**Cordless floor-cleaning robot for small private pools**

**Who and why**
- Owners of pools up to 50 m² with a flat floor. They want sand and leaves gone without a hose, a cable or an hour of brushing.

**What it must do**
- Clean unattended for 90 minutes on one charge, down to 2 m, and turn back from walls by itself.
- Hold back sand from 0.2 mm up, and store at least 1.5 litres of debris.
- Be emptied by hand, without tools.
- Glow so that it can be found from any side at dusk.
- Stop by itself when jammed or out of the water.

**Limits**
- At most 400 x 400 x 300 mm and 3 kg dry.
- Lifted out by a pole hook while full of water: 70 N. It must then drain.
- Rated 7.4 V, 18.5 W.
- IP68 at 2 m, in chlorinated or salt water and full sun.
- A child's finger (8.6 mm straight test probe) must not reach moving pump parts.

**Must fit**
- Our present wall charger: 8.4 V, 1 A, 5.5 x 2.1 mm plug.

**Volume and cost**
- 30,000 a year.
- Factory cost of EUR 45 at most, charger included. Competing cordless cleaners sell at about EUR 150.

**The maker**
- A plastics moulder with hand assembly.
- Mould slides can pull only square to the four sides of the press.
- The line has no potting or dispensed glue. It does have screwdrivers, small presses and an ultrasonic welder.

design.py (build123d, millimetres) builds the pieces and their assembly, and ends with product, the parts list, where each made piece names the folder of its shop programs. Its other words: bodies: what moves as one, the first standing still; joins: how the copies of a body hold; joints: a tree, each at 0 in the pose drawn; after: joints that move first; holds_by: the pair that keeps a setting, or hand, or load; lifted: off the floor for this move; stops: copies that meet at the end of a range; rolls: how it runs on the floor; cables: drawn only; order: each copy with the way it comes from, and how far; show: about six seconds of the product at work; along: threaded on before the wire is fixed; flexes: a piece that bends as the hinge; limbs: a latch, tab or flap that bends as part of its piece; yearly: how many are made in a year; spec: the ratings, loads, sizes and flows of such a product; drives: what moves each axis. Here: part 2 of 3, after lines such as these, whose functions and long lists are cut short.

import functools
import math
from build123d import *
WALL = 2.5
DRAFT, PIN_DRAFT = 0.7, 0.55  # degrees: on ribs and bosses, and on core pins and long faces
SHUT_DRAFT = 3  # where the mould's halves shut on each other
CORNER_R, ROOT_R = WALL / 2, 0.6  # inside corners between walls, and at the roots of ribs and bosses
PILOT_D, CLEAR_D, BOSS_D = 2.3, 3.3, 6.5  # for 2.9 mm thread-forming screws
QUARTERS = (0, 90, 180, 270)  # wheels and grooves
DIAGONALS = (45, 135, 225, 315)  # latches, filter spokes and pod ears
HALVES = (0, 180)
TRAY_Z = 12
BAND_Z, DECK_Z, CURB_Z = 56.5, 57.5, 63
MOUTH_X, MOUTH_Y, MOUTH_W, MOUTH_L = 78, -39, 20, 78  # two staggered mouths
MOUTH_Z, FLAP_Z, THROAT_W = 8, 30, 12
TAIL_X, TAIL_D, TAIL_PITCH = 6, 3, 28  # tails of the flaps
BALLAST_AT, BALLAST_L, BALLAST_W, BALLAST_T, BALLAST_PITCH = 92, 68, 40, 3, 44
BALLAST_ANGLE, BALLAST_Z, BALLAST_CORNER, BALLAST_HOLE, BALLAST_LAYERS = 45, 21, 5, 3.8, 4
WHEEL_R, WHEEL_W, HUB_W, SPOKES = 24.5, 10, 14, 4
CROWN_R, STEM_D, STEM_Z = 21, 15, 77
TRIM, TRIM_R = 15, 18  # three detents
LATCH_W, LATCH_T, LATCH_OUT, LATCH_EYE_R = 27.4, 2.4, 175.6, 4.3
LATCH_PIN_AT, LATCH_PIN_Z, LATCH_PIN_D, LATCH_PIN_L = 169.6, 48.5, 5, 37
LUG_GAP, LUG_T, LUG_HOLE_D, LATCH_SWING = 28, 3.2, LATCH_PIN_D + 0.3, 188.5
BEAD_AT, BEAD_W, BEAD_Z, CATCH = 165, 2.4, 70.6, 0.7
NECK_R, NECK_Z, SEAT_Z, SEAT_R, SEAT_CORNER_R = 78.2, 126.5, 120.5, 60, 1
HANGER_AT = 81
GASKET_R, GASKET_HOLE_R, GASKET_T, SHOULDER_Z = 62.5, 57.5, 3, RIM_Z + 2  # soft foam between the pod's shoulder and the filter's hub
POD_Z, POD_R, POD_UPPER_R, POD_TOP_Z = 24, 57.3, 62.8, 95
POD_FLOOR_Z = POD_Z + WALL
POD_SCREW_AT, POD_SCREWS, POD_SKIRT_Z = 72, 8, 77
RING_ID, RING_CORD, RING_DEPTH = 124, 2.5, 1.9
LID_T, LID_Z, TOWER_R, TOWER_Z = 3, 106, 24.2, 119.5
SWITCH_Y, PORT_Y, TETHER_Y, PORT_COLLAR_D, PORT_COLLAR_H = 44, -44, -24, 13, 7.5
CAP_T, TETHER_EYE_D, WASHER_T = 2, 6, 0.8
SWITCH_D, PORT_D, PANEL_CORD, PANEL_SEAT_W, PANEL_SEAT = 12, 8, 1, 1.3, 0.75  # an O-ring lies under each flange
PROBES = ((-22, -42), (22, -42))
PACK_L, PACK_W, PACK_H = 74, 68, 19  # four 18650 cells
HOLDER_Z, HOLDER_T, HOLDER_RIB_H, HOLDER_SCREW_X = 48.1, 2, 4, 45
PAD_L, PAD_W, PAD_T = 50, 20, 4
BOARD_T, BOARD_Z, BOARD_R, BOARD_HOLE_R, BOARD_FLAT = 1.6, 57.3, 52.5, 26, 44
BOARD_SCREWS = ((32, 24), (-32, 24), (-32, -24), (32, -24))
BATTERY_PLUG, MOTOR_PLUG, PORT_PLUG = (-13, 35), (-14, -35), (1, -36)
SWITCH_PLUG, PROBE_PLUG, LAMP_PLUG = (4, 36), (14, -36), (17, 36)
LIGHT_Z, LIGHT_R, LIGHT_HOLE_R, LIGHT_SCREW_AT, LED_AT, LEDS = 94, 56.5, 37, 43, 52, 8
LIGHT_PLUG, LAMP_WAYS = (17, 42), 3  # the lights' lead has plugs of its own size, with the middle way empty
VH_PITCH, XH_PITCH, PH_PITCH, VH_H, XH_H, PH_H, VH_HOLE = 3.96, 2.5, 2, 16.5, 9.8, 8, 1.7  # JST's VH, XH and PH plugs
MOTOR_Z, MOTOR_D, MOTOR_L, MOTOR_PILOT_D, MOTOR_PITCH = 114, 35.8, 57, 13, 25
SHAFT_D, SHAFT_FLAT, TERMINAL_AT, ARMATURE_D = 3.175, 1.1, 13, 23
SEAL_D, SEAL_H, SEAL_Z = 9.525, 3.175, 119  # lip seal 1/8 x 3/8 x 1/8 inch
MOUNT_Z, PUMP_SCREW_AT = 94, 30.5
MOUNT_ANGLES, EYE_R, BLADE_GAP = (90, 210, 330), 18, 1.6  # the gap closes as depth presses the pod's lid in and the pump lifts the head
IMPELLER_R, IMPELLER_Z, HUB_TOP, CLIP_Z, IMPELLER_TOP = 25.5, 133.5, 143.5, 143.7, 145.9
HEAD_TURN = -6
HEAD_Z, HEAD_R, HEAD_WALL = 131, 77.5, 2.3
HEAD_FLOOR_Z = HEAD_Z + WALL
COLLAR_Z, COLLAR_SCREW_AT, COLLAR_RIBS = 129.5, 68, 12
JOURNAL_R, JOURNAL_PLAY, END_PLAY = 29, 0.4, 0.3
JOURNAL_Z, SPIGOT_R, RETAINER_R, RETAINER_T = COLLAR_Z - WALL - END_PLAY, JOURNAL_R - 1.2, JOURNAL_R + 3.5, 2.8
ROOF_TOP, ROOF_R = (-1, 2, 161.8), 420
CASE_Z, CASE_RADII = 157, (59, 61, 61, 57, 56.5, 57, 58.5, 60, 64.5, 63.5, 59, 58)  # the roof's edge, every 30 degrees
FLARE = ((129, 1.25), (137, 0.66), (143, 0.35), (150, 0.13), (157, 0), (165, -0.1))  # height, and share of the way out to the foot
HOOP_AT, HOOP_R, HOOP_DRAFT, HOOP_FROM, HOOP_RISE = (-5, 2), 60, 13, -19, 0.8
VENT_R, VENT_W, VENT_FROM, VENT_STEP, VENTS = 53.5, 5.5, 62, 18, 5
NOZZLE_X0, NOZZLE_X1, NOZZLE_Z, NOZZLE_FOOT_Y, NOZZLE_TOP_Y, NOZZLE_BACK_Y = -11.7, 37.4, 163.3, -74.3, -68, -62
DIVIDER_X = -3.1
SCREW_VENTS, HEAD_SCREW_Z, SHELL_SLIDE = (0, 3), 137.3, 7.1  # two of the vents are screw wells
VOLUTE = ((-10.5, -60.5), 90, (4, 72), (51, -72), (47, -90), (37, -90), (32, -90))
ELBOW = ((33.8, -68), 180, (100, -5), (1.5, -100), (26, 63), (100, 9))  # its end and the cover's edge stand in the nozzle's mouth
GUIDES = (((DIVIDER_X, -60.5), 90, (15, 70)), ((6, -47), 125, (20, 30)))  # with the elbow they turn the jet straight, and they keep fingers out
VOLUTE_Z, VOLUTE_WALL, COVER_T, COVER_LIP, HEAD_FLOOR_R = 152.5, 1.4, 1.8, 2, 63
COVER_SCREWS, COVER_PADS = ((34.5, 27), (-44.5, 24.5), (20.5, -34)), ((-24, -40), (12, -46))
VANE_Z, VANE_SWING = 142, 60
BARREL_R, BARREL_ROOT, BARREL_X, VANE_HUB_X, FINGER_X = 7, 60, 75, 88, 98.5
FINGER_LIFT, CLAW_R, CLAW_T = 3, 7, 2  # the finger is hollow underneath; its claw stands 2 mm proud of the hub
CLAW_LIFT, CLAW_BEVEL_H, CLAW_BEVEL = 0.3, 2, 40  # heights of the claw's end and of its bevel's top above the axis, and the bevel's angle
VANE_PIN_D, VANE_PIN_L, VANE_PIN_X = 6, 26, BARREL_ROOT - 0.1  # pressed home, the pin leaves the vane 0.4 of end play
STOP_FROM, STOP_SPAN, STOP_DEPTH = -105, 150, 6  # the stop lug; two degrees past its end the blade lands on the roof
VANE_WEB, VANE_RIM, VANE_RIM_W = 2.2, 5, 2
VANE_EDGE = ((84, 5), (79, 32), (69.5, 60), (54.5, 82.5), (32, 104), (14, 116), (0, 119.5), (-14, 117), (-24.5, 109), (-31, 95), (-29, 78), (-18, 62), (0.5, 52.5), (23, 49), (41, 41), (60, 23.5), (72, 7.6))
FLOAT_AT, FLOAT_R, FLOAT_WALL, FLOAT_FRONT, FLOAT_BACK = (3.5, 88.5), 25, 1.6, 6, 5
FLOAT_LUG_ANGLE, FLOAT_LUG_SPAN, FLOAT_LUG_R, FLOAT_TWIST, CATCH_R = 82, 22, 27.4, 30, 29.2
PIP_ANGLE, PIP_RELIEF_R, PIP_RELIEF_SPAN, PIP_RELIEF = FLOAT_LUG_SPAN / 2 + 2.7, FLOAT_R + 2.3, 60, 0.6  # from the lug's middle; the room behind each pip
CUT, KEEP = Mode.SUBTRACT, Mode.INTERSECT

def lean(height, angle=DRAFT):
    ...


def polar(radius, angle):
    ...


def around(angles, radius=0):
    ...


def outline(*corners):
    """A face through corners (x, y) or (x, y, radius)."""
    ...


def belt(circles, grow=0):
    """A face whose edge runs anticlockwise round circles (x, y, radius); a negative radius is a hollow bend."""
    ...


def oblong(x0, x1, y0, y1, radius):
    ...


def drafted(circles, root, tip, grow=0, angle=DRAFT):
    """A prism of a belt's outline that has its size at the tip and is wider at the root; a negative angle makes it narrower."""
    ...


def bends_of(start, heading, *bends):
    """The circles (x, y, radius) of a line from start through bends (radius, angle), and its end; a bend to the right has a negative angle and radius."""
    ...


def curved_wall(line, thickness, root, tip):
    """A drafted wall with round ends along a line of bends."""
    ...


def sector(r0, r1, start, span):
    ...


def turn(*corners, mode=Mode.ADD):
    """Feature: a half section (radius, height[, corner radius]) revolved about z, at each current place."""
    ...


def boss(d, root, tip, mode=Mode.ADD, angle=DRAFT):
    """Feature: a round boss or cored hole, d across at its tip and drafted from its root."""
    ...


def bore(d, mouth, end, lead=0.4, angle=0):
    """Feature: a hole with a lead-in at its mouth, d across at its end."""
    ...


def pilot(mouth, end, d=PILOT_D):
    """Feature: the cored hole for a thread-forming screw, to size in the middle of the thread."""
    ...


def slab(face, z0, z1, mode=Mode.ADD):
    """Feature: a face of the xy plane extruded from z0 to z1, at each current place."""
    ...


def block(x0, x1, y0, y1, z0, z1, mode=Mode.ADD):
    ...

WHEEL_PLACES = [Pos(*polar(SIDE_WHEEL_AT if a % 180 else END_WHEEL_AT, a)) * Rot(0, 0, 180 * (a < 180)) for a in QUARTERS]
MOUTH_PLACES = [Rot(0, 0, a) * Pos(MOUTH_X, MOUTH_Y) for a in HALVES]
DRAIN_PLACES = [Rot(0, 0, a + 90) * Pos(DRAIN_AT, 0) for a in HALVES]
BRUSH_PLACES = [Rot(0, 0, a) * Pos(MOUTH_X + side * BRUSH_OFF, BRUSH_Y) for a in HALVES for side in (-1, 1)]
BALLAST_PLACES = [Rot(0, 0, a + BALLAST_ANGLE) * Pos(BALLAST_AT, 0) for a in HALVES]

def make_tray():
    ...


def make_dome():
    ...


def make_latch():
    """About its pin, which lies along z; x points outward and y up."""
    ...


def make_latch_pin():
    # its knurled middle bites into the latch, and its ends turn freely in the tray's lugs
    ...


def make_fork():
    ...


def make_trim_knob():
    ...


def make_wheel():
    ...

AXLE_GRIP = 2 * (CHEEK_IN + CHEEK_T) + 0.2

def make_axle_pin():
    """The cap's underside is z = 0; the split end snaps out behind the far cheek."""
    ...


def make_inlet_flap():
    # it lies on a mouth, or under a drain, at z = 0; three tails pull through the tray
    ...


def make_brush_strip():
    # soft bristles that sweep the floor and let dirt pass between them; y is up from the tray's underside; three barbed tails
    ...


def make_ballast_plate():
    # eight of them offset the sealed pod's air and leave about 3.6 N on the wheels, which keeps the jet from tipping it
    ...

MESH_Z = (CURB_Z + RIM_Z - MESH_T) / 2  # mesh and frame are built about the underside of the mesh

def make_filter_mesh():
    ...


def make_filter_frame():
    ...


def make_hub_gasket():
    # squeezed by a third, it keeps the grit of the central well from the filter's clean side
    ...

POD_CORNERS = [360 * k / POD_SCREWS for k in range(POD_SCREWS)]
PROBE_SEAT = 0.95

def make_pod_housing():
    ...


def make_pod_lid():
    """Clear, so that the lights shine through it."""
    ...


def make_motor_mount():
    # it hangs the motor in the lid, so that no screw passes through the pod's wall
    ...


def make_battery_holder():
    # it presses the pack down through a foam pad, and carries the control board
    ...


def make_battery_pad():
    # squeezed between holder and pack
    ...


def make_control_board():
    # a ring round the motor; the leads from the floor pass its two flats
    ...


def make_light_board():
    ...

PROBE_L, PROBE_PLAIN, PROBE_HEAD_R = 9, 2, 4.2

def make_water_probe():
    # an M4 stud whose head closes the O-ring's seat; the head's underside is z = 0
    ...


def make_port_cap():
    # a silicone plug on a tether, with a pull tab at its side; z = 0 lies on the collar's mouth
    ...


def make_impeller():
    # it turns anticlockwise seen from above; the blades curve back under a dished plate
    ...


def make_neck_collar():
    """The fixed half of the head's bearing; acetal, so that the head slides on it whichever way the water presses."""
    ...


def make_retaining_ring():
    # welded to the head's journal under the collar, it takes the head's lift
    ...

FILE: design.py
def roof(inset):
    """All that lies under the head's domed roof."""
    x, y, z = ROOF_TOP
    reach = 125
    drop = reach**2 / (2 * ROOF_R)
    net = [[(x + i * reach, y + j * reach, z - inset - drop * (2 * i * i + 2 * j * j - 2)) for j in (-1, 0, 1)] for i in (-1, 0, 1)]
    return Solid.extrude(Face.make_bezier_surface(net), (0, 0, -60))


@functools.cache
def head_body(inset):
    """The head as a solid, less inset: a skirt that flares from the volute's roof to a round foot, a hoop behind it and the nozzle's duct."""
    foot, top = HEAD_Z - (inset > 0), NOZZLE_Z + 2
    with BuildPart() as case:
        rows = [[(*polar(r + (HEAD_R - r) * share - inset * (1.05 + 0.35 * share), 30 * k), z) for k, r in enumerate(CASE_RADII)] for z, share in FLARE]
        add(Solid.make_loft([Wire([Edge.make_spline(row[9:] + row[:9], periodic=True, parameters=range(len(row) + 1))]) for row in rows]))
        add(roof(inset), mode=KEEP)
        fillet(case.faces().sort_by(Axis.Z)[-1].edges(), max(2.8 - inset, CORNER_R))
        boss(2 * (HEAD_R - inset * 1.3 - 0.3), foot, top, KEEP)
        block(NOZZLE_X0 + inset, NOZZLE_X1 - inset, -100, NOZZLE_BACK_Y + 1, foot, top, CUT)
    with BuildPart() as hoop:
        with Locations(Pos(*HOOP_AT) * Rot(0, 0, HOOP_FROM)):
            boss(2 * (HOOP_R - inset - lean(top - CASE_Z, HOOP_DRAFT)), foot, top, angle=HOOP_DRAFT)
        add(roof(inset + 0.2 if inset else -HOOP_RISE), mode=KEEP)
        fillet(hoop.faces().sort_by(Axis.Z)[-1].edges(), 1.2)
        with Locations(Pos(*HOOP_AT) * Rot(0, 0, HOOP_FROM)):
            add(drafted(oblong(-100, 25, 3, 100, 5), foot - 1, top, -inset, 5), mode=KEEP)
            boss(2 * (VENT_R - 5 - 2 * inset), top, foot - 1, CUT, 0)
    with BuildPart() as duct:
        with BuildSketch(Plane.YZ):
            add(outline((NOZZLE_FOOT_Y + inset, foot), (-10, foot), (-10, CASE_Z - 2 - inset), (NOZZLE_BACK_Y + 8 - inset / 4, CASE_Z + 1.5 - inset, 6), (NOZZLE_BACK_Y - inset / 4, NOZZLE_Z - inset, 3 - inset), (NOZZLE_TOP_Y + inset, NOZZLE_Z - inset, 0 if inset else 1)))
        extrude(amount=2 * NOZZLE_X1, both=True)
        add(drafted(oblong(NOZZLE_X0, NOZZLE_X1, -100, 0, 5), foot, top, -inset), mode=KEEP)
    with BuildPart() as head:
        with Locations(HOOP_AT):
            turn((0, foot), (VENT_R, foot), (VENT_R, CASE_Z - 8), (0, CASE_Z - 8))
        add([case.part, hoop.part, duct.part])
    return head.part


def along_x(x):
    """A place whose z is the vane's axis, and whose x points up."""
    return Location(Plane((x, 0, 0), x_dir=(0, 0, 1), z_dir=(1, 0, 0)))


def nozzle_way(x0, x1):
    """One of the nozzle's two openings, drafted outward."""
    face = [(x0, HEAD_FLOOR_Z), (x1, HEAD_FLOOR_Z), (x1, NOZZLE_Z - HEAD_WALL), (x0, NOZZLE_Z - HEAD_WALL)]
    return Solid.extrude_taper(Plane.XZ.offset(-NOZZLE_BACK_Y - 0.5) * outline(*face), (0, -16, 0), -DRAFT)


WELL_PLACES = [Pos(*HOOP_AT) * Rot(0, 0, VENT_FROM + (k + 0.5) * VENT_STEP) * Pos(VENT_R, 0) for k in SCREW_VENTS]
WELL_FLOOR_Z = HEAD_SCREW_Z + 3


def make_head_shell():
    """The nozzle's sill hooks under the end of the volute's elbow, and two screws in the slot hold the back down."""
    with BuildPart() as room:
        add(head_body(HEAD_WALL))
        add(drafted(oblong(NOZZLE_X0 - 0.5, NOZZLE_X1 + 0.5, -100, NOZZLE_BACK_Y, 0.2), NOZZLE_Z, HEAD_Z - 1, angle=PIN_DRAFT), mode=CUT)
        with Locations(*WELL_PLACES):
            boss(9.2, NOZZLE_Z, HEAD_SCREW_Z, CUT)
            add(drafted(oblong(0, 25, -0.7, 0.7, 0.3), NOZZLE_Z, WELL_FLOOR_Z), mode=CUT)
        with Locations(Pos(0, 0, VANE_Z) * along_x(BARREL_ROOT)):
            with Locations(Rot(0, PIN_DRAFT, 0)):
                slab(belt([(0, 0, 5.5), (20, 0, 5.8)]), 0, 20, CUT)
    with BuildPart() as shell:
        add(head_body(0))
        with Locations(Pos(0, 0, VANE_Z) * along_x(0)):
            boss(2 * BARREL_R, BARREL_ROOT + 0.5, BARREL_X)
        add(room.part, mode=CUT)
        add(nozzle_way(NOZZLE_X0 + HEAD_WALL, DIVIDER_X - 1.2), mode=CUT)
        add(nozzle_way(DIVIDER_X + 1.2, NOZZLE_X1 - HEAD_WALL), mode=CUT)
        # bore for the vane's pin, and the recess that limits its swing
        with Locations(Pos(0, 0, VANE_Z) * along_x(0)):
            boss(VANE_PIN_D + 0.3, BARREL_X, BARREL_ROOT - 0.5, CUT, PIN_DRAFT)
            add(Solid.extrude_taper(Pos(0, 0, BARREL_X) * sector(VANE_PIN_D / 2, BARREL_R - 1.2, STOP_FROM, STOP_SPAN + VANE_SWING), (0, 0, -STOP_DEPTH), DRAFT), mode=CUT)
        # the slot behind the roof lets the air out
        with Locations(HOOP_AT):
            for k in (k for k in range(VENTS) if k not in SCREW_VENTS):
                slab(sector(VENT_R - VENT_W / 2, VENT_R + VENT_W / 2, VENT_FROM + k * VENT_STEP + 0.9, VENT_STEP - 1.8), CASE_Z - 7, NOZZLE_Z, CUT)
        with BuildPart(mode=CUT):
            with Locations(HOOP_AT):
                slab(sector(VENT_R - VENT_W / 2, VENT_R + VENT_W / 2, VENT_FROM + 1, VENTS * VENT_STEP - 2), CASE_Z - 7, NOZZLE_Z)
            add(roof(0.6), mode=CUT)
        with Locations(*WELL_PLACES):
            boss(6, NOZZLE_Z, WELL_FLOOR_Z, CUT)
            boss(CLEAR_D, WELL_FLOOR_Z, HEAD_SCREW_Z, CUT, 0)
    return shell.part


def make_head_floor():
    # inlet funnel, volute and journal are one piece, so no running gap joins the pump's two sides
    spigot_z, boss_z = JOURNAL_Z - RETAINER_T + 1, VOLUTE_Z - COVER_LIP
    with BuildPart() as floor:
        with BuildSketch(Plane.XY.offset(HEAD_Z)):
            add(belt([(0, 0, HEAD_FLOOR_R), (NOZZLE_X0 - 2, NOZZLE_BACK_Y + 1, 5), (NOZZLE_X1 - 8, NOZZLE_BACK_Y + 4, 5)]))
            add(belt(oblong(NOZZLE_X0 - 0.5, NOZZLE_X1 + 0.5, -100, NOZZLE_BACK_Y, 0.3), 0.3), mode=CUT)
            Circle(JOURNAL_R, mode=CUT)
        extrude(amount=WALL)
        turn(
            (EYE_R, HEAD_FLOOR_Z), (EYE_R + 0.1, HEAD_Z - 0.5, 1.5), (EYE_R + 3, HEAD_Z - 2), (EYE_R + 4.5, HEAD_Z),
            (JOURNAL_R - 2.5, HEAD_Z), (JOURNAL_R - 2.4, spigot_z), (SPIGOT_R, spigot_z), (SPIGOT_R, JOURNAL_Z),
            (JOURNAL_R - 0.4, JOURNAL_Z), (JOURNAL_R - 0.05, JOURNAL_Z + 0.4), (JOURNAL_R, HEAD_Z), (JOURNAL_R, HEAD_FLOOR_Z),
        )
        for line in (VOLUTE, ELBOW, *GUIDES):
            add(curved_wall(line, VOLUTE_WALL, HEAD_FLOOR_Z, VOLUTE_Z))
        with Locations(*COVER_SCREWS):
            boss(BOSS_D, HEAD_FLOOR_Z, boss_z)
            pilot(boss_z, boss_z - 10)
            boss(2.8, HEAD_Z, boss_z - 11.5, CUT)
        with Locations(*WELL_PLACES):
            boss(BOSS_D, HEAD_FLOOR_Z, HEAD_SCREW_Z)
            pilot(HEAD_SCREW_Z, HEAD_Z)
    return floor.part


def make_volute_cover():
    # it is screwed down on the volute's walls, with a lip round them; the shell's roof rests on its two pads
    top, foot, lip = VOLUTE_Z + COVER_T, VOLUTE_Z - COVER_LIP, VOLUTE_WALL / 2 + 0.15
    spiral = [(x, y, -r) for x, y, r in bends_of(*VOLUTE)[0][:0:-1]]
    edge = [*spiral, (VOLUTE[0][0] + 2, NOZZLE_BACK_Y + 4, 1), (NOZZLE_X1 - 9, NOZZLE_BACK_Y + 4, 1)]
    ears = [belt([(x, y, 4.6), (x / 2, y / 2, 9)]) for x, y in COVER_SCREWS]
    with BuildPart() as cover:
        with Locations(*COVER_PADS):
            add(drafted([(-4, 0, 0.7), (4, 0, 0.7)], top, NOZZLE_Z))
        add(roof(HEAD_WALL + 0.02), mode=KEEP)
        with BuildSketch(Plane.XY.offset(VOLUTE_Z)):
            add([belt(edge, lip + 1.4), *ears])
        extrude(amount=COVER_T)
        with BuildSketch(Plane.XY.offset(foot)):
            add([belt(edge, lip + 1.4), *ears])
            add(belt(edge, lip), mode=CUT)
            add(outline((VOLUTE[0][0] - 5, -100), (100, -100), (100, -10), (VOLUTE[0][0] - 5, -10)), mode=CUT)
            with Locations(*COVER_SCREWS):
                Circle(4.6)
        extrude(amount=COVER_LIP)
        with Locations(*COVER_SCREWS):
            boss(6, top, VOLUTE_Z, CUT, 0)
            boss(CLEAR_D, VOLUTE_Z, foot, CUT, 0)
    return cover.part


def finger_hollow():
    # its sides lean as the mould's shut-off does, and its top is the claw's face with its bevel
    top, out = CLAW_R + lean(CLAW_BEVEL_H, CLAW_BEVEL), 3 * BARREL_R
    with BuildPart() as hollow:
        add(drafted(oblong(VANE_HUB_X + lean(top, SHUT_DRAFT), FINGER_X + 2, -2 * BARREL_R, FINGER_LIFT, 0.3), -2 * BARREL_R, top, angle=SHUT_DRAFT))
        with BuildSketch(Plane.YZ.offset(BARREL_X)):
            add(outline((0, top), (CLAW_BEVEL_H, CLAW_R), (out, CLAW_R), (out, out), (0, out)))
        extrude(amount=FINGER_X, mode=CUT)
    return hollow.part


def make_vane():
    """It lies in the xy plane, y up and z toward the nozzle; its axis is x."""
    x, y = FLOAT_AT
    hub_x = BARREL_X + 0.3
    axis = Location(Plane((0, 0, 0), x_dir=(0, 1, 0), z_dir=(1, 0, 0)))
    with BuildPart() as vane:
        with BuildSketch():
            with BuildLine():
                edge = Spline(*VANE_EDGE)
                Polyline(VANE_EDGE[-1], (hub_x + 0.3, VANE_EDGE[-1][1]), (hub_x + 0.3, VANE_EDGE[0][1]), VANE_EDGE[0])
            make_face()
        extrude(amount=VANE_RIM / 2, both=True)
        # a sunk panel on each side leaves a rim
        inner = [edge @ (k / 60) + (edge % (k / 60)).rotate(Axis.Z, 90) * VANE_RIM_W for k in range(1, 60)]
        panel = Face(Wire([Edge.make_spline(inner), Edge.make_line(inner[-1], inner[0])]))
        for side in (-1, 1):
            slab(panel, side * VANE_WEB / 2, side * VANE_RIM, CUT)
        with Locations(axis):
            # hub and finger
            turn((0, hub_x), (BARREL_R, hub_x), (BARREL_R, FINGER_X - 3), (BARREL_R - 2.5, FINGER_X - 0.06), (0, FINGER_X))
            add(Solid.extrude_taper(Pos(0, 0, hub_x) * sector(VANE_PIN_D / 2 + 0.3, BARREL_R - 1.5, STOP_FROM, STOP_SPAN), (0, 0, -STOP_DEPTH), DRAFT))
        # The claw clears the posts while the vane is upright. Once it dips, a post slides under the finger and meets it square.
        # As the vane rises, the post bears on the bevel, and the head's torque helps the float against the friction of pin and post.
        with BuildPart():
            with Locations(axis):
                turn((0, VANE_HUB_X - 5), (BARREL_R - 1, VANE_HUB_X - 5), (CLAW_R + CLAW_T, VANE_HUB_X, 2), (CLAW_R + CLAW_T, FINGER_X - 0.3, 1), (0, FINGER_X - 0.3))
            add(drafted(oblong(BARREL_X, FINGER_X + 2, CLAW_LIFT, FINGER_LIFT + 2.5, 0.5), 0, 2 * CLAW_R), mode=KEEP)
        add(finger_hollow(), mode=CUT)
        with Locations(axis):
            bore(VANE_PIN_D - 0.08, hub_x, VANE_PIN_X + VANE_PIN_L, 0.3)
        # bayonet for the float: two notches, and a catch and a pip for each lug
        with Locations((x, y)):
            boss(2 * FLOAT_R + 0.6, VANE_RIM, -VANE_RIM, CUT, 0)
            boss(2 * FLOAT_LUG_R + 0.4, VANE_RIM, VANE_WEB / 2, CUT, 0)
            with around((FLOAT_LUG_ANGLE, FLOAT_LUG_ANGLE + 180)):
                slab(sector(FLOAT_R - 1, FLOAT_LUG_R + 0.3, FLOAT_TWIST - FLOAT_LUG_SPAN / 2 - 1, FLOAT_LUG_SPAN + 2), -VANE_RIM, VANE_RIM, CUT)
                slab(sector(FLOAT_R + 0.5, CATCH_R, -FLOAT_LUG_SPAN / 2 - 4, 3.8), VANE_WEB / 2, VANE_WEB / 2 + 2.8)
                slab(sector(FLOAT_LUG_R + 0.3, CATCH_R, -FLOAT_LUG_SPAN / 2 - 4, FLOAT_LUG_SPAN), VANE_WEB / 2, VANE_WEB / 2 + 2.8)
                # behind the pip the web stands off the float's flange, so that it springs back as the lug passes
                slab(sector(FLOAT_R - 1, PIP_RELIEF_R, PIP_ANGLE - PIP_RELIEF_SPAN / 2, PIP_RELIEF_SPAN), -VANE_RIM, PIP_RELIEF - VANE_WEB / 2, CUT)
            with around([FLOAT_LUG_ANGLE + PIP_ANGLE + a for a in HALVES], FLOAT_R + 1.5):
                turn((0, VANE_WEB / 2), (1.1, VANE_WEB / 2), (0.3, VANE_WEB / 2 + 0.55), (0, VANE_WEB / 2 + 0.55))
    return vane.part


FLOAT_SEAM = VANE_WEB / 2 + 0.1


def make_float_cap():
    inner = FLOAT_R - FLOAT_WALL
    with BuildPart() as cap:
        turn((0, FLOAT_FRONT), (FLOAT_R - 0.1, FLOAT_FRONT, 1.5), (FLOAT_R, FLOAT_SEAM), (inner - 0.1, FLOAT_SEAM), (inner - 0.1, FLOAT_SEAM - 1.2), (inner - 0.4, FLOAT_SEAM - 1.5), (inner - 1.1, FLOAT_SEAM - 1.5), (inner - 1.2, FLOAT_FRONT - FLOAT_WALL, 0.5), (0, FLOAT_FRONT - FLOAT_WALL))
        with around((FLOAT_LUG_ANGLE, FLOAT_LUG_ANGLE + 180)):
            slab(sector(FLOAT_R - 1, FLOAT_LUG_R, -FLOAT_LUG_SPAN / 2, FLOAT_LUG_SPAN), FLOAT_SEAM, FLOAT_SEAM + 1.6)
    return cap.part


def make_float_cup():
    # behind the vane; it is shallow, so that the float rights the vane with only 11 mN m and little drag lays it back
    inner, flange = FLOAT_R - FLOAT_WALL, -VANE_WEB / 2
    with BuildPart() as cup:
        turn((0, -FLOAT_BACK), (FLOAT_R - 0.1, -FLOAT_BACK, 1.5), (FLOAT_R, flange - 1.6), (FLOAT_R + 2, flange - 1.6), (FLOAT_R + 2, flange), (FLOAT_R, flange), (FLOAT_R, FLOAT_SEAM), (inner, FLOAT_SEAM), (inner - 0.1, FLOAT_WALL - FLOAT_BACK, 0.5), (0, FLOAT_WALL - FLOAT_BACK))
    return cup.part


def make_vane_pin():
    # the head's underside is z = 0; the knurled end is pressed into the vane
    r = VANE_PIN_D / 2
    with BuildPart() as pin:
        turn((0, -2), (4.5, -2, 0.5), (4.5, 0), (r, 0), (r, VANE_PIN_L - 0.8), (r - 0.4, VANE_PIN_L), (0, VANE_PIN_L))
    return pin.part


# Bought parts


def make_screw(length):
    with BuildPart() as screw:
        turn((0, -length), (0.3, -length), (1.45, 2.3 - length), (1.45, 0), (2.75, 0), (2.75, 1.4), (1.8, 2.4), (0, 2.4))
        with around((0, 90)):
            block(-1.4, 1.4, -0.3, 0.3, 1.2, 2.4, CUT)
    return screw.part


def make_motor_screw():
    with BuildPart() as screw:
        turn((0, -6), (1.2, -6), (1.5, -5.7), (1.5, -1.86), (3.36, 0), (0, 0))
        with BuildSketch():
            RegularPolygon(1, 6, major_radius=False)
        extrude(amount=-1.1, mode=CUT)
    return screw.part


def make_nut(d, across_flats, height):
    with BuildPart() as nut:
        with BuildSketch():
            RegularPolygon(across_flats / 2, 6, major_radius=False)
            Circle(d / 2, mode=CUT)
        extrude(amount=height)
    return nut.part


def make_washer():
    with BuildPart() as washer:
        turn((1.6, 0), (4.5, 0), (4.5, WASHER_T), (1.6, WASHER_T))
    return washer.part


def make_o_ring(inside, cord):
    with BuildPart() as ring:
        Torus((inside + cord) / 2, cord / 2)
    return ring.part


def make_motor():
    """Its front face is z = 0."""
    with BuildPart() as motor:
        r, nose = MOTOR_D / 2, MOTOR_PILOT_D / 2
        turn((0, 4.5), (nose, 4.5, 0.5), (nose, 0), (r, 0, 1), (r, -MOTOR_L, 1), (nose, -MOTOR_L), (nose, -MOTOR_L - 4, 1), (0, -MOTOR_L - 4))
        boss(SHAFT_D + 0.04, 4.5, -MOTOR_L - 2, CUT, 0)
        boss(ARMATURE_D + 1, -6, 3 - MOTOR_L, CUT, 0)
        with GridLocations(MOTOR_PITCH, 0, 2, 1):
            boss(3, 0, -4.5, CUT, 0)
        with around(HALVES, TERMINAL_AT):
            block(-0.25, 0.25, -1.4, 1.4, -MOTOR_L - 4.5, -MOTOR_L)
    return motor.part


def make_motor_rotor():
    r, flat_z, clip_z = SHAFT_D / 2, IMPELLER_Z - MOTOR_Z, CLIP_Z - MOTOR_Z
    with BuildPart() as shaft:
        turn((0, -MOTOR_L - 1.9), (r, -MOTOR_L - 1.9), (r, 5 - MOTOR_L), (4, 5 - MOTOR_L), (4, 15 - MOTOR_L), (ARMATURE_D / 2, 15 - MOTOR_L), (ARMATURE_D / 2, -9), (r, -9), (r, clip_z), (1.15, clip_z), (1.15, clip_z + 0.65), (r, clip_z + 0.65), (r, clip_z + 2.2), (r - 0.3, clip_z + 2.5), (0, clip_z + 2.5))
        block(SHAFT_FLAT, r + 1, -r, r, flat_z, clip_z + 3, CUT)
    return shaft.part


def make_shaft_seal():
    with BuildPart() as seal:
        turn((SHAFT_D / 2, 0), (SEAL_D / 2 + 0.12, 0), (SEAL_D / 2 + 0.12, SEAL_H - 0.4), (SEAL_D / 2 - 0.1, SEAL_H), (SEAL_D / 2 - 1, SEAL_H), (SEAL_D / 2 - 1.2, 1.5), (SHAFT_D / 2 + 1, 1.5), (SHAFT_D / 2 + 1, SEAL_H - 0.5), (SHAFT_D / 2, SEAL_H - 0.5))
    return seal.part


def make_e_clip():
    with BuildPart() as clip:
        with BuildSketch():
            Circle(3)
            Circle(1.15, mode=CUT)
            with Locations((2, 0)):
                Rectangle(4, 1.94, mode=CUT)
        extrude(amount=0.6)
    return clip.part


def make_battery():
    with BuildPart() as pack:
        with BuildSketch(Plane.XZ):
            with Locations((0, PACK_H / 2)):
                SlotOverall(PACK_L, PACK_H)
        extrude(amount=PACK_W / 2, both=True)
    return pack.part


def make_switch():
    """The panel's outer face is z = 0, and the body lies above it."""
    with BuildPart() as switch:
        turn((4, -1.5), (8.5, -1.5, 0.6), (8.5, 0), (SWITCH_D / 2, 0), (SWITCH_D / 2, 11), (5, 11), (5, 15), (0, 15), (0, 3), (4, 3))
        with GridLocations(5, 0, 2, 1):
            block(-0.25, 0.25, -1.2, 1.2, 15, 19)
    return switch.part


def make_switch_button():
    with BuildPart() as button:
        turn((0, -3.5), (3.95, -3.5, 0.6), (3.95, 1), (0, 1))
    return button.part


def make_charge_port():
    with BuildPart() as jack:
        turn((2.85, 2), (6.2, 2), (6.2, 0), (PORT_D / 2, 0), (PORT_D / 2, -8), (3.25, -8), (3.25, -13), (0, -13), (0, 0), (1, 0), (1, -7), (2.85, -7))
    return jack.part


def make_ring_terminal():
    with BuildPart() as tag:
        with BuildSketch():
            add(belt([(0, 0, 4), (7, 0, 1.8)]))
            Circle(2.15, mode=CUT)
        extrude(amount=0.6)
        with Locations((7, 0)):
            boss(2.6, 0.6, 7, angle=0)
    return tag.part


def make_connector(ways, pitch, depth, height):
    """A keyed, latching header with its plug in it."""
    half = (ways * pitch + 1.9) / 2
    with BuildPart() as connector:
        block(-half, half, -depth / 2, depth / 2, 0, height * 0.7)
        block(0.6 - half, half - 0.6, 0.6 - depth / 2, depth / 2 - 0.6, 0, height)
        block(-pitch / 2, pitch / 2, depth / 2 - 0.6, depth / 2 + 0.6, height * 0.4, height)
    return connector.part


BOARD_TOP = BOARD_Z + BOARD_T
UPSIDE_DOWN = Rot(180, 0, 0)
HEAD_PLACE = Rot(0, 0, HEAD_TURN)
VANE_PLACE = HEAD_PLACE * Pos(0, 0, VANE_Z) * Rot(90, 0, 0)
LATCH_PLACES = [Rot(0, 0, a) * Pos(LATCH_PIN_AT, 0, LATCH_PIN_Z) * Rot(90, 0, 0) for a in DIAGONALS]
TAG_PLACES = [Pos(x, y, POD_FLOOR_Z) * Rot(0, 0, -90 - math.copysign(65, x)) for x, y in PROBES]
AXLE_PLACES = [place * Pos(0, 0, WHEEL_R) * Rot(90, 0, 0) for place in WHEEL_PLACES]

if __name__ == "__main__":
    latch, latch_pin, fork, knob, wheel, axle_pin = make_latch(), make_latch_pin(), make_fork(), make_trim_knob(), make_wheel(), make_axle_pin()
    flap, brush, ballast, probe = make_inlet_flap(), make_brush_strip(), make_ballast_plate(), make_water_probe()
    screw, long_screw, ballast_screw, motor_screw = make_screw(9.5), make_screw(13), make_screw(19), make_motor_screw()
    probe_seal, probe_nut, tag, signal_plug = make_o_ring(4, 1.2), make_nut(4, 7, 5), make_ring_terminal(), make_connector(2, PH_PITCH, 4.5, PH_H)
    lamp_plug = make_connector(LAMP_WAYS, PH_PITCH, 4.5, PH_H)
    assembly = Compound(children=[
        Location() * make_tray(),  # Tray-1
        *[place * Pos(0, 0, FLAP_Z) * flap for place in MOUTH_PLACES],  # Inlet flap
        *[place * Pos(0, 0, TRAY_Z) * UPSIDE_DOWN * flap for place in DRAIN_PLACES],  # Drain flap
        *[place * Pos(0, 0, TRAY_Z) * Rot(0, 0, 90) * Rot(90, 0, 0) * brush for place in BRUSH_PLACES],  # Brush strip
        *[place * Pos(0, 0, BALLAST_Z + k * BALLAST_T) * ballast for k in range(BALLAST_LAYERS) for place in BALLAST_PLACES],  # Ballast plate
        *[place * Pos(0, side * BALLAST_PITCH / 2, BALLAST_Z + BALLAST_LAYERS * BALLAST_T) * ballast_screw for place in BALLAST_PLACES for side in (-1, 1)],  # Ballast screw
        *[place * fork for place in WHEEL_PLACES],  # Fork
        *[place * wheel for place in AXLE_PLACES],  # Wheel
        *[place * Pos(0, 0, AXLE_GRIP / 2) * axle_pin for place in AXLE_PLACES],  # Axle pin
        *[place * Pos(0, 0, STEM_Z + 0.2) * knob for place in WHEEL_PLACES],  # Trim knob
        *[place * Pos(0, 0, STEM_Z + 3.2) * screw for place in WHEEL_PLACES],  # Knob screw
        *[place * latch for place in LATCH_PLACES],  # Latch
        *[place * Pos(0, 0, -LATCH_PIN_L / 2) * latch_pin for place in LATCH_PLACES],  # Latch pin
        Pos(0, 0, MESH_Z) * make_filter_frame(),  # Filter frame-1
        Pos(0, 0, MESH_Z) * make_filter_mesh(),  # Filter mesh-1
        Location() * make_dome(),  # Dome-1
        Location() * make_neck_collar(),  # Neck collar-1
        *[Pos(*polar(COLLAR_SCREW_AT, a), SEAT_Z - WALL) * UPSIDE_DOWN * screw for a in QUARTERS],  # Collar screw
        Location() * make_pod_housing(),  # Pod housing-1

        Pos(0, 0, SHOULDER_Z - GASKET_T) * make_hub_gasket(),  # Hub gasket-1
        Pos(0, 0, POD_TOP_Z - RING_DEPTH / 2) * make_o_ring(RING_ID, RING_CORD),  # Pod seal-1
        Location() * make_pod_lid(),  # Pod lid-1
        *[Pos(*polar(POD_SCREW_AT, a), POD_TOP_Z + LID_T) * long_screw for a in POD_CORNERS],  # Lid screw
        *[Pos(*polar(HANGER_AT, a), POD_TOP_Z) * UPSIDE_DOWN * long_screw for a in DIAGONALS],  # Hanger screw
        Pos(0, SWITCH_Y, POD_Z) * make_switch(),  # Main switch-1
        Pos(0, SWITCH_Y, POD_Z) * make_switch_button(),  # Switch button-1
        Pos(0, SWITCH_Y, POD_FLOOR_Z) * make_nut(SWITCH_D, 14, 2.5),  # Switch nut-1
        Pos(0, SWITCH_Y, POD_Z + PANEL_SEAT / 2) * make_o_ring(SWITCH_D, PANEL_CORD),  # Switch seal-1
        Pos(0, PORT_Y, POD_Z) * UPSIDE_DOWN * make_charge_port(),  # Charge port-1
        Pos(0, PORT_Y, POD_FLOOR_Z) * make_nut(PORT_D, 13, 4),  # Port nut-1
        Pos(0, PORT_Y, POD_Z + PANEL_SEAT / 2) * make_o_ring(PORT_D, PANEL_CORD),  # Port seal-1
        Pos(0, PORT_Y, POD_Z - PORT_COLLAR_H) * make_port_cap(),  # Port cap-1
        Pos(0, TETHER_Y, POD_Z - PORT_COLLAR_H - CAP_T - WASHER_T) * make_washer(),  # Tether washer-1
        Pos(0, TETHER_Y, POD_Z - PORT_COLLAR_H - CAP_T - WASHER_T) * UPSIDE_DOWN * screw,  # Tether screw-1
        *[Pos(x, y, POD_Z) * probe for x, y in PROBES],  # Water probe
        *[Pos(x, y, POD_Z + PROBE_SEAT / 2) * probe_seal for x, y in PROBES],  # Probe seal
        *[place * tag for place in TAG_PLACES],  # Ring terminal
        *[Pos(x, y, POD_FLOOR_Z + 0.6) * probe_nut for x, y in PROBES],  # Probe nut
        Pos(0, 0, POD_FLOOR_Z) * make_battery(),  # Battery-1
        Pos(0, 0, HOLDER_Z - PAD_T) * make_battery_pad(),  # Battery pad-1
        Location() * make_battery_holder(),  # Battery holder-1
        *[Pos(side * HOLDER_SCREW_X, 0, HOLDER_Z + HOLDER_T) * screw for side in (-1, 1)],  # Holder screw
        Pos(0, 0, BOARD_Z) * make_control_board(),  # Control board-1
        *[Pos(x, y, BOARD_TOP) * screw for x, y in BOARD_SCREWS],  # Board screw
        Pos(*BATTERY_PLUG, BOARD_TOP) * make_connector(3, VH_PITCH, 7.5, VH_H),  # Battery connector-1
        Pos(*MOTOR_PLUG, BOARD_TOP) * make_connector(2, VH_PITCH, 7.5, VH_H),  # Motor connector-1
        Pos(*PORT_PLUG, BOARD_TOP) * make_connector(2, XH_PITCH, 5.8, XH_H),  # Port connector-1
        *[Pos(*at, BOARD_TOP) * signal_plug for at in (SWITCH_PLUG, PROBE_PLUG)],  # Signal connector
        Pos(*LAMP_PLUG, BOARD_TOP) * lamp_plug,  # Lamp connector-1
        Pos(*LIGHT_PLUG, LIGHT_Z) * UPSIDE_DOWN * lamp_plug,  # Light connector-1
        Pos(0, 0, LIGHT_Z) * make_light_board(),  # Light board-1
        *[Pos(*polar(LIGHT_SCREW_AT, a), LIGHT_Z) * UPSIDE_DOWN * screw for a in QUARTERS],  # Light screw
        Pos(0, 0, MOTOR_Z) * make_motor(),  # Motor-1
        Pos(0, 0, MOTOR_Z) * make_motor_rotor(),  # Motor rotor-1
        Location() * make_motor_mount(),  # Motor mount-1
        *[Pos(side * MOTOR_PITCH / 2, 0, MOTOR_Z + WALL) * motor_screw for side in (-1, 1)],  # Motor screw
        *[Pos(*polar(PUMP_SCREW_AT, a), MOUNT_Z) * UPSIDE_DOWN * screw for a in MOUNT_ANGLES],  # Mount screw
        Pos(0, 0, SEAL_Z) * make_shaft_seal(),  # Shaft seal-1
        Location() * make_impeller(),  # Impeller-1
        Pos(0, 0, CLIP_Z) * make_e_clip(),  # Impeller clip-1
        HEAD_PLACE * make_head_shell(),  # Head shell-1
        HEAD_PLACE * make_head_floor(),  # Head floor-1
        *[HEAD_PLACE * place * Pos(0, 0, WELL_FLOOR_Z) * screw for place in WELL_PLACES],  # Head screw
        HEAD_PLACE * make_volute_cover(),  # Volute cover-1
        *[HEAD_PLACE * Pos(x, y, VOLUTE_Z) * screw for x, y in COVER_SCREWS],  # Cover screw
        HEAD_PLACE * make_retaining_ring(),  # Retaining ring-1
        VANE_PLACE * make_vane(),  # Vane-1
        HEAD_PLACE * Pos(0, 0, VANE_Z) * along_x(VANE_PIN_X) * make_vane_pin(),  # Vane pin-1
        VANE_PLACE * Pos(*FLOAT_AT) * make_float_cap(),  # Float cap-1
        VANE_PLACE * Pos(*FLOAT_AT) * make_float_cup(),  # Float cup-1
    ])

GREY, BLACK = "#cbcbcd plastic", "#303032 plastic"
STAINLESS, ACETAL = "stainless steel 316", "acetal (POM)"
MOTOR = "brushed DC motor RS-555, 7.4 V 17 W, 2200 rpm, flatted stainless shaft"
SWITCH = "IP68 latching push switch 12 mm, 24 V 2 A, 17 mm bezel"
JET, VANE_AXIS = (*polar(1, HEAD_TURN - 90), 0), (*polar(1, HEAD_TURN), 0)
FOUR = (1, 2, 3, 4)
CONTROL_PLUGS = ["Battery connector-1", "Motor connector-1", "Port connector-1", "Signal connector-1", "Signal connector-2", "Lamp connector-1"]
DETENT_BEND, HOOK_BEND, FLAP_LIFT, DRAIN_DROP, HOOK_ROOT = 6, 5, 60, 40, BEAD_Z - LATCH_PIN_Z - 2.5
FLAP_LIMB = ([[-MOUTH_W, -MOUTH_L, -0.1], [TAIL_X - 4, MOUTH_L, 1.1]], (TAIL_X - 4, 0, 0.5), (0, 1, 0))
CAP_ROOT, CAP_BEND = TETHER_Y - PORT_Y - 6, 100
HEAD_STOP, VANE_LEAN = 96, 30  # degrees of head and vane at which the claw holds on a post
UP, DOWN = [0, 0, 1], [0, 0, -1]


def made(name, material, finish, **more):
    return {name: {"folder": name.lower().replace(" ", "_"), "material": material, "finish": finish, **more}}


def screws(size, *names):
    return {f"{name} screw": {"bought": f"TAPPING {size}", "material": STAINLESS} for name in names}


def thread(male, d, pitch, start, end):
    return {"male": male, "d": d, "pitch": pitch, "from": start, "to": end}


def copies(name, count):
    return [f"{name}-{k + 1}" for k in range(count)]


def put(names, way=None, travel=30, **more):
    return {"put": [names] if isinstance(names, str) else names, **({"from": list(way), "travel": travel} if way else {}), **more}


def way(place, x, y, z):
    """A direction of a copy's own frame, in the product's."""
    return list((place * Pos(x, y, z)).position - place.position)


def point(place, x=0, y=0, z=0):
    return list((place * Pos(x, y, z)).position)


def limb(name, copy, place, box, root, axis, bend):
    return {"name": name, "of": copy, "box": box, "at": point(place, *root), "axis": way(place, *axis), "range": [0, bend]}


def lead(d, colour, *through):
    return {"d": d, "finish": f"{colour} plastic", "through": [["body", list(at), list(heading)] for at, heading in through]}


def into_plug(at, height, ways, pitch, k):
    """Where wire k enters a plug on the control board."""
    return (at[0] + (k - (ways - 1) / 2) * pitch, at[1], BOARD_TOP + height), DOWN


def past_board(plug):
    """The way of a wire up past the board's flat and over into its plug."""
    (x, y, z), _ = plug
    outside = math.copysign(BOARD_FLAT + 3.5, y)
    return ((x, outside, BOARD_Z), UP), ((x, outside, z), UP), ((x, (outside + y) / 2, z + abs(outside - y) / 2), (0, -y, 0)), plug


def motor_lead(side, colour):
    tab_z, clear = MOTOR_Z - MOTOR_L - 3, MOTOR_D / 2 + 4.5
    over = ((-24, -19, 84), (0.2, -1, 0)) if side < 0 else ((8, -28, 86), (-1, -0.6, 0))
    return lead(1.5, colour, ((side * (TERMINAL_AT + 0.3), 0, tab_z), (side, 0, 0)), ((side * (clear - 5.5), 0, tab_z), (side, 0, 0)), ((side * clear, 0, tab_z + 5.5), UP), ((side * clear, 0, 72), UP), over, into_plug(MOTOR_PLUG, VH_H, 2, VH_PITCH, side > 0))


def lamp_lead(k, colour):
    """It lies in a loop, long enough to be unplugged with the lid off."""
    z, pin = BOARD_TOP + 18 - 1.5 * k, k * (LAMP_WAYS - 1)
    end = (into_plug(LIGHT_PLUG, 0, LAMP_WAYS, PH_PITCH, pin)[0][0], LIGHT_PLUG[1], LIGHT_Z - PH_H)
    loop = [((*polar(r, a), z), (*polar(1, a + bearing), 0)) for r, a, bearing in ((37, 42, -90), (35, 0, -90), (41, -22, 0), (47, 0, 90), (47, 45, 90))]
    return lead(1.1, colour, (into_plug(LAMP_PLUG, PH_H, LAMP_WAYS, PH_PITCH, pin)[0], UP), *loop, (end, UP))


def wheel_steps(k):
    fork, out = WHEEL_PLACES[k - 1], way(AXLE_PLACES[k - 1], 0, 0, 1)
    return [
        {"group": f"wheel unit {k}", "steps": [put(f"Fork-{k}"), put(f"Wheel-{k}", DOWN, 45), put(f"Axle pin-{k}", out, 30)]},
        put(f"@wheel unit {k}", DOWN, 75), put(f"Trim knob-{k}", UP, 15), put(f"Knob screw-{k}", UP, 15),
    ]


product = {
    "name": "UFO cordless pool floor cleaner",
    "yearly": 30000,
    "pieces": {
        **made("Tray", "ASA", GREY),
        **made("Dome", "PC", "#0c0ad2 clear plastic"),
        **made("Latch", ACETAL, BLACK),
        **made("Latch pin", STAINLESS, "blackened steel"),
        **made("Fork", ACETAL, BLACK),
        **made("Trim knob", ACETAL, BLACK),
        **made("Wheel", "PP", BLACK),
        **made("Axle pin", ACETAL, BLACK),
        **made("Inlet flap", "rubber EPDM", "black rubber"),
        **made("Drain flap", "rubber EPDM", "black rubber", folder="inlet_flap"),  # suction holds it shut; out of the pool the water's weight opens it
        **made("Brush strip", "TPE", "#303032 rubber"),
        **made("Ballast plate", STAINLESS, "stainless steel"),
        **made("Filter frame", "PP", GREY),
        **made("Filter mesh", "fabric", "white fabric"),  # polyester, 180 micron
        **made("Hub gasket", "foam", "black foam"),
        **made("Pod housing", "ABS", GREY),
        **made("Pod lid", "PC", "clear"),
        **made("Motor mount", "PA6-GF30", BLACK),
        **made("Battery holder", "ABS V0", BLACK),
        **made("Battery pad", "foam", "black foam"),
        **made("Control board", "FR4", "green"),
        **made("Light board", "FR4", "white"),
        **made("Water probe", STAINLESS, "stainless steel", threads=[thread(True, 4, 0.7, [0, 0, PROBE_PLAIN], [0, 0, PROBE_L])]),
        **made("Port cap", "silicone", "black rubber"),
        **made("Impeller", "PP-GF30", GREY),
        **made("Neck collar", ACETAL, GREY),
        **made("Retaining ring", "ASA", GREY),
        **made("Head shell", "ASA", GREY),
        **made("Head floor", "ASA", GREY),
        **made("Volute cover", "ASA", GREY),
        **made("Vane", "PP", GREY),
        **made("Vane pin", STAINLESS, "stainless steel"),
        **made("Float cap", "ASA", GREY),
        **made("Float cup", "ASA", GREY),
        **screws("2.9x9.5", "Board", "Light", "Tether", "Knob", "Collar", "Holder", "Mount", "Cover", "Head"),
        **screws("2.9x13", "Lid", "Hanger"),
        **screws("2.9x19", "Ballast"),
        "Motor screw": {"bought": "ISO10642 M3x6"},  # set with thread locker
        "Probe nut": {"bought": "ISO10511 M4", "material": STAINLESS},
        "Tether washer": {"bought": "wide washer ISO 7093, M3", "finish": "stainless steel", "material": STAINLESS, "grams": 0.35},
        "Port nut": {"bought": "ISO4035 M8x1"},
        "Pod seal": {"bought": "ORING 124x2.5", "material": "silicone"},
        "Probe seal": {"bought": "ORING 4x1.2", "material": "rubber EPDM"},
        "Switch seal": {"bought": "ORING 12x1", "material": "rubber EPDM"},
        "Port seal": {"bought": "ORING 8x1", "material": "rubber EPDM"},
        "Impeller clip": {"bought": "DIN6799 2.3", "material": STAINLESS},
        "Charge port": {"bought": "IP68 potted DC panel jack 5.5 x 2.1, 24 V 3 A, with wide flange", "finish": "nickel", "material": "brass", "grams": 4, "threads": [thread(True, PORT_D, 1, [0, 0, 0], [0, 0, -8])]},
        "Motor": {"bought": MOTOR, "finish": "zinc steel", "material": "steel", "grams": 150, "threads": [thread(False, 3, 0.5, [side * MOTOR_PITCH / 2, 0, 0], [side * MOTOR_PITCH / 2, 0, -4.5]) for side in (-1, 1)]},
        "Motor rotor": {"bought": MOTOR, "finish": "stainless steel", "material": STAINLESS, "grams": 65},
        "Shaft seal": {"bought": "spring-loaded lip shaft seal 1/8 x 3/8 x 1/8 inch, FKM-covered", "finish": "black rubber", "material": "rubber FKM", "grams": 0.4},
        "Battery": {"bought": "Li-ion battery pack 2S2P 18650, 7.4 V 6.0 Ah, with protection board and thermistor", "finish": "#2f6fd0 plastic", "grams": 203},
        "Main switch": {"bought": SWITCH, "finish": "stainless steel", "material": STAINLESS, "grams": 7, "threads": [thread(True, 12, 0.75, [0, 0, 0], [0, 0, 11])]},
        "Switch button": {"bought": SWITCH, "finish": "stainless steel", "material": STAINLESS, "grams": 1},
        "Switch nut": {"bought": "panel nut M12x0.75", "finish": "nickel", "material": "brass", "grams": 1.2, "threads": [thread(False, 12, 0.75, [0, 0, 0], [0, 0, 2.5])]},
        "Ring terminal": {"bought": "crimp ring terminal M4", "finish": "tin", "material": "brass", "grams": 0.5},
        "Battery connector": {"bought": "JST VH 3-way header with plug, 10 A", "finish": "white plastic", "material": "PA6", "grams": 2},
        "Motor connector": {"bought": "JST VH 2-way header with plug, 10 A", "finish": "white plastic", "material": "PA6", "grams": 1.4},
        "Port connector": {"bought": "JST XH 2-way header with plug, 3 A", "finish": "white plastic", "material": "PA6", "grams": 0.5},
        "Signal connector": {"bought": "JST PH 2-way header with plug, 2 A", "finish": "white plastic", "material": "PA6", "grams": 0.3},
        **{name: {"bought": "JST PH 3-way header with plug, 2 A", "finish": "white plastic", "material": "PA6", "grams": 0.4} for name in ("Lamp connector", "Light connector")},
    },
    "bodies": {
        "body": ["Tray-1"],
        "impeller": ["Motor rotor-1", "Impeller-1", "Impeller clip-1"],
        "head": ["Head shell-1", "Head floor-1", "Volute cover-1", "Retaining ring-1", *copies("Cover screw", 3), *copies("Head screw", 2)],
        "vane": ["Vane-1", "Vane pin-1", "Float cap-1", "Float cup-1"],
        "button": ["Switch button-1"],
        "cap": ["Port cap-1"],
        **{f"fork {k}": [f"Fork-{k}", f"Axle pin-{k}", f"Trim knob-{k}", f"Knob screw-{k}"] for k in FOUR},
        **{f"wheel {k}": [f"Wheel-{k}"] for k in FOUR},
        **{f"latch {k}": [f"Latch-{k}", f"Latch pin-{k}"] for k in FOUR},
    },
    "joins": [
        *[[name, "Tray-1", "snap"] for name in copies("Inlet flap", 2) + copies("Drain flap", 2) + copies("Brush strip", 4)],  # soft barbed tails, pulled through
        *[[f"Latch pin-{k}", f"Latch-{k}", "press"] for k in FOUR],
        *[[f"Axle pin-{k}", f"Fork-{k}", "snap"] for k in FOUR],
        ["Filter frame-1", "Filter mesh-1", "overmould"],
        ["Battery pad-1", "Battery holder-1", "glue"],  # self-adhesive
        ["Hub gasket-1", "Pod housing-1", "glue"],  # self-adhesive
        ["Shaft seal-1", "Pod lid-1", "press"],
        *[[name, "Control board-1", "solder"] for name in CONTROL_PLUGS],
        ["Light connector-1", "Light board-1", "solder"],
        ["Retaining ring-1", "Head floor-1", "weld"],  # ultrasonic, on the spigot; the ridge that melts is not drawn
        ["Vane pin-1", "Vane-1", "press"],
        ["Float cap-1", "Float cup-1", "weld"],  # ultrasonic; the ridge that melts is not drawn
        ["Float cap-1", "Vane-1", "snap"],  # a bayonet whose lugs click over two pips
    ],
    "joints": [
        {"name": "pump", "type": "hinge", "on": "body", "moves": "impeller", "at": [0, 0, MOTOR_Z], "axis": UP},
        # swirl and jet turn the head anticlockwise with 50 to 60 mN m; the pump lifts it only over its eye, so that its bearing drags with under 30
        {"name": "head", "type": "hinge", "on": "body", "moves": "head", "at": [0, 0, HEAD_Z], "axis": UP},
        # drag lays the vane back and its float lifts it; from 15 degrees, or 8.5 m/min, its claw holds the head 1 mm deep on a post
        {"name": "vane", "type": "hinge", "on": "head", "moves": "vane", "at": point(VANE_PLACE, BARREL_X), "axis": VANE_AXIS, "range": [0, VANE_SWING], "holds_by": "load"},
        *[{"name": f"trim {k}", "type": "hinge", "on": "body", "moves": f"fork {k}", "at": point(place, z=DECK_Z), "axis": UP, "range": [-TRIM, TRIM], "after": {f"detent {k}": DETENT_BEND}, "holds_by": [f"Fork-{k}", "Tray-1"]} for k, place in zip(FOUR, WHEEL_PLACES)],
        *[{"name": f"wheel {k}", "type": "hinge", "on": f"fork {k}", "moves": f"wheel {k}", "at": point(place), "axis": [0, 1, 0]} for k, place in zip(FOUR, AXLE_PLACES)],
        *[{"name": f"latch {k}", "type": "hinge", "on": "body", "moves": f"latch {k}", "at": point(place), "axis": way(place, 0, 0, -1), "range": [0, LATCH_SWING], "after": {f"hook {k}": HOOK_BEND}, "holds_by": [f"Latch-{k}", "Dome-1"]} for k, place in zip(FOUR, LATCH_PLACES)],
        # the cap is pulled out for charging, with the robot turned over; its eye stays on the boss and the tether bends all along
        {"name": "cap", "type": "hinge", "on": "body", "moves": "cap", "at": [0, PORT_Y + CAP_ROOT, POD_Z - PORT_COLLAR_H - 1], "axis": [1, 0, 0], "range": [0, CAP_BEND], "flexes": "Port cap-1", "lifted": True, "holds_by": ["Port cap-1", "Pod housing-1"]},
        {"name": "switch", "type": "slide", "on": "body", "moves": "button", "at": [0, SWITCH_Y, POD_Z], "axis": UP, "range": [0, 2], "holds_by": ["Main switch-1", "Switch button-1"]},
    ],
    "limbs": [
        *[limb(f"detent {k}", f"Fork-{k}", place, [[STEM_D / 2 + 1, -3.2, DECK_Z - 2], [CROWN_R + 1, 3.2, DECK_Z + 1]], (STEM_D / 2 + 1, 0, DECK_Z - 0.7), (0, 1, 0), DETENT_BEND) for k, place in zip(FOUR, WHEEL_PLACES)],
        *[limb(f"hook {k}", f"Latch-{k}", place, [[-10, HOOK_ROOT, -LATCH_W], [7, HOOK_ROOT + 10, LATCH_W]], (4.8, HOOK_ROOT, 0), (0, 0, -1), HOOK_BEND) for k, place in zip(FOUR, LATCH_PLACES)],
        *[limb(f"flap {k}", f"Inlet flap-{k}", place * Pos(0, 0, FLAP_Z), *FLAP_LIMB, FLAP_LIFT) for k, place in zip((1, 2), MOUTH_PLACES)],
        *[limb(f"drain {k}", f"Drain flap-{k}", place * Pos(0, 0, TRAY_Z) * UPSIDE_DOWN, *FLAP_LIMB, DRAIN_DROP) for k, place in zip((1, 2), DRAIN_PLACES)],
    ],
    "stops": [
        *[{"joint": "vane", "at": end, "between": ["Vane-1", "Head shell-1"]} for end in (0, VANE_SWING)],
        *[{"joint": f"trim {k}", "at": end, "between": [f"Fork-{k}", "Tray-1"]} for k in FOUR for end in (-TRIM, TRIM)],
        *[{"joint": f"latch {k}", "at": 0, "between": [f"Latch-{k}", "Dome-1"]} for k in FOUR],
        *[{"joint": f"latch {k}", "at": LATCH_SWING, "between": [f"Latch-{k}", "Tray-1"]} for k in FOUR],
    ],
    # Direct drive, 24 mN m an ampere and 0.8 ohm: 0.05 N m at 2.3 A and 2200 rpm, 0.22 N m at a stall.
    # There the impeller gives about 60 l/min at 4 kPa. The jet leaves the elbow at 1.7 m/s, and its 1.7 N push the robot along at about 15 m/min.
    "drives": [{"joint": "pump", "by": ["Motor-1", "Motor rotor-1"], "rated": 0.05, "peak": 0.22, "speed": 13200, "brake": False}],
    "rolls": {"along": [1, 0, 0], "wheels": [[f"wheel {k}", f"Wheel-{k}"] for k in FOUR]},
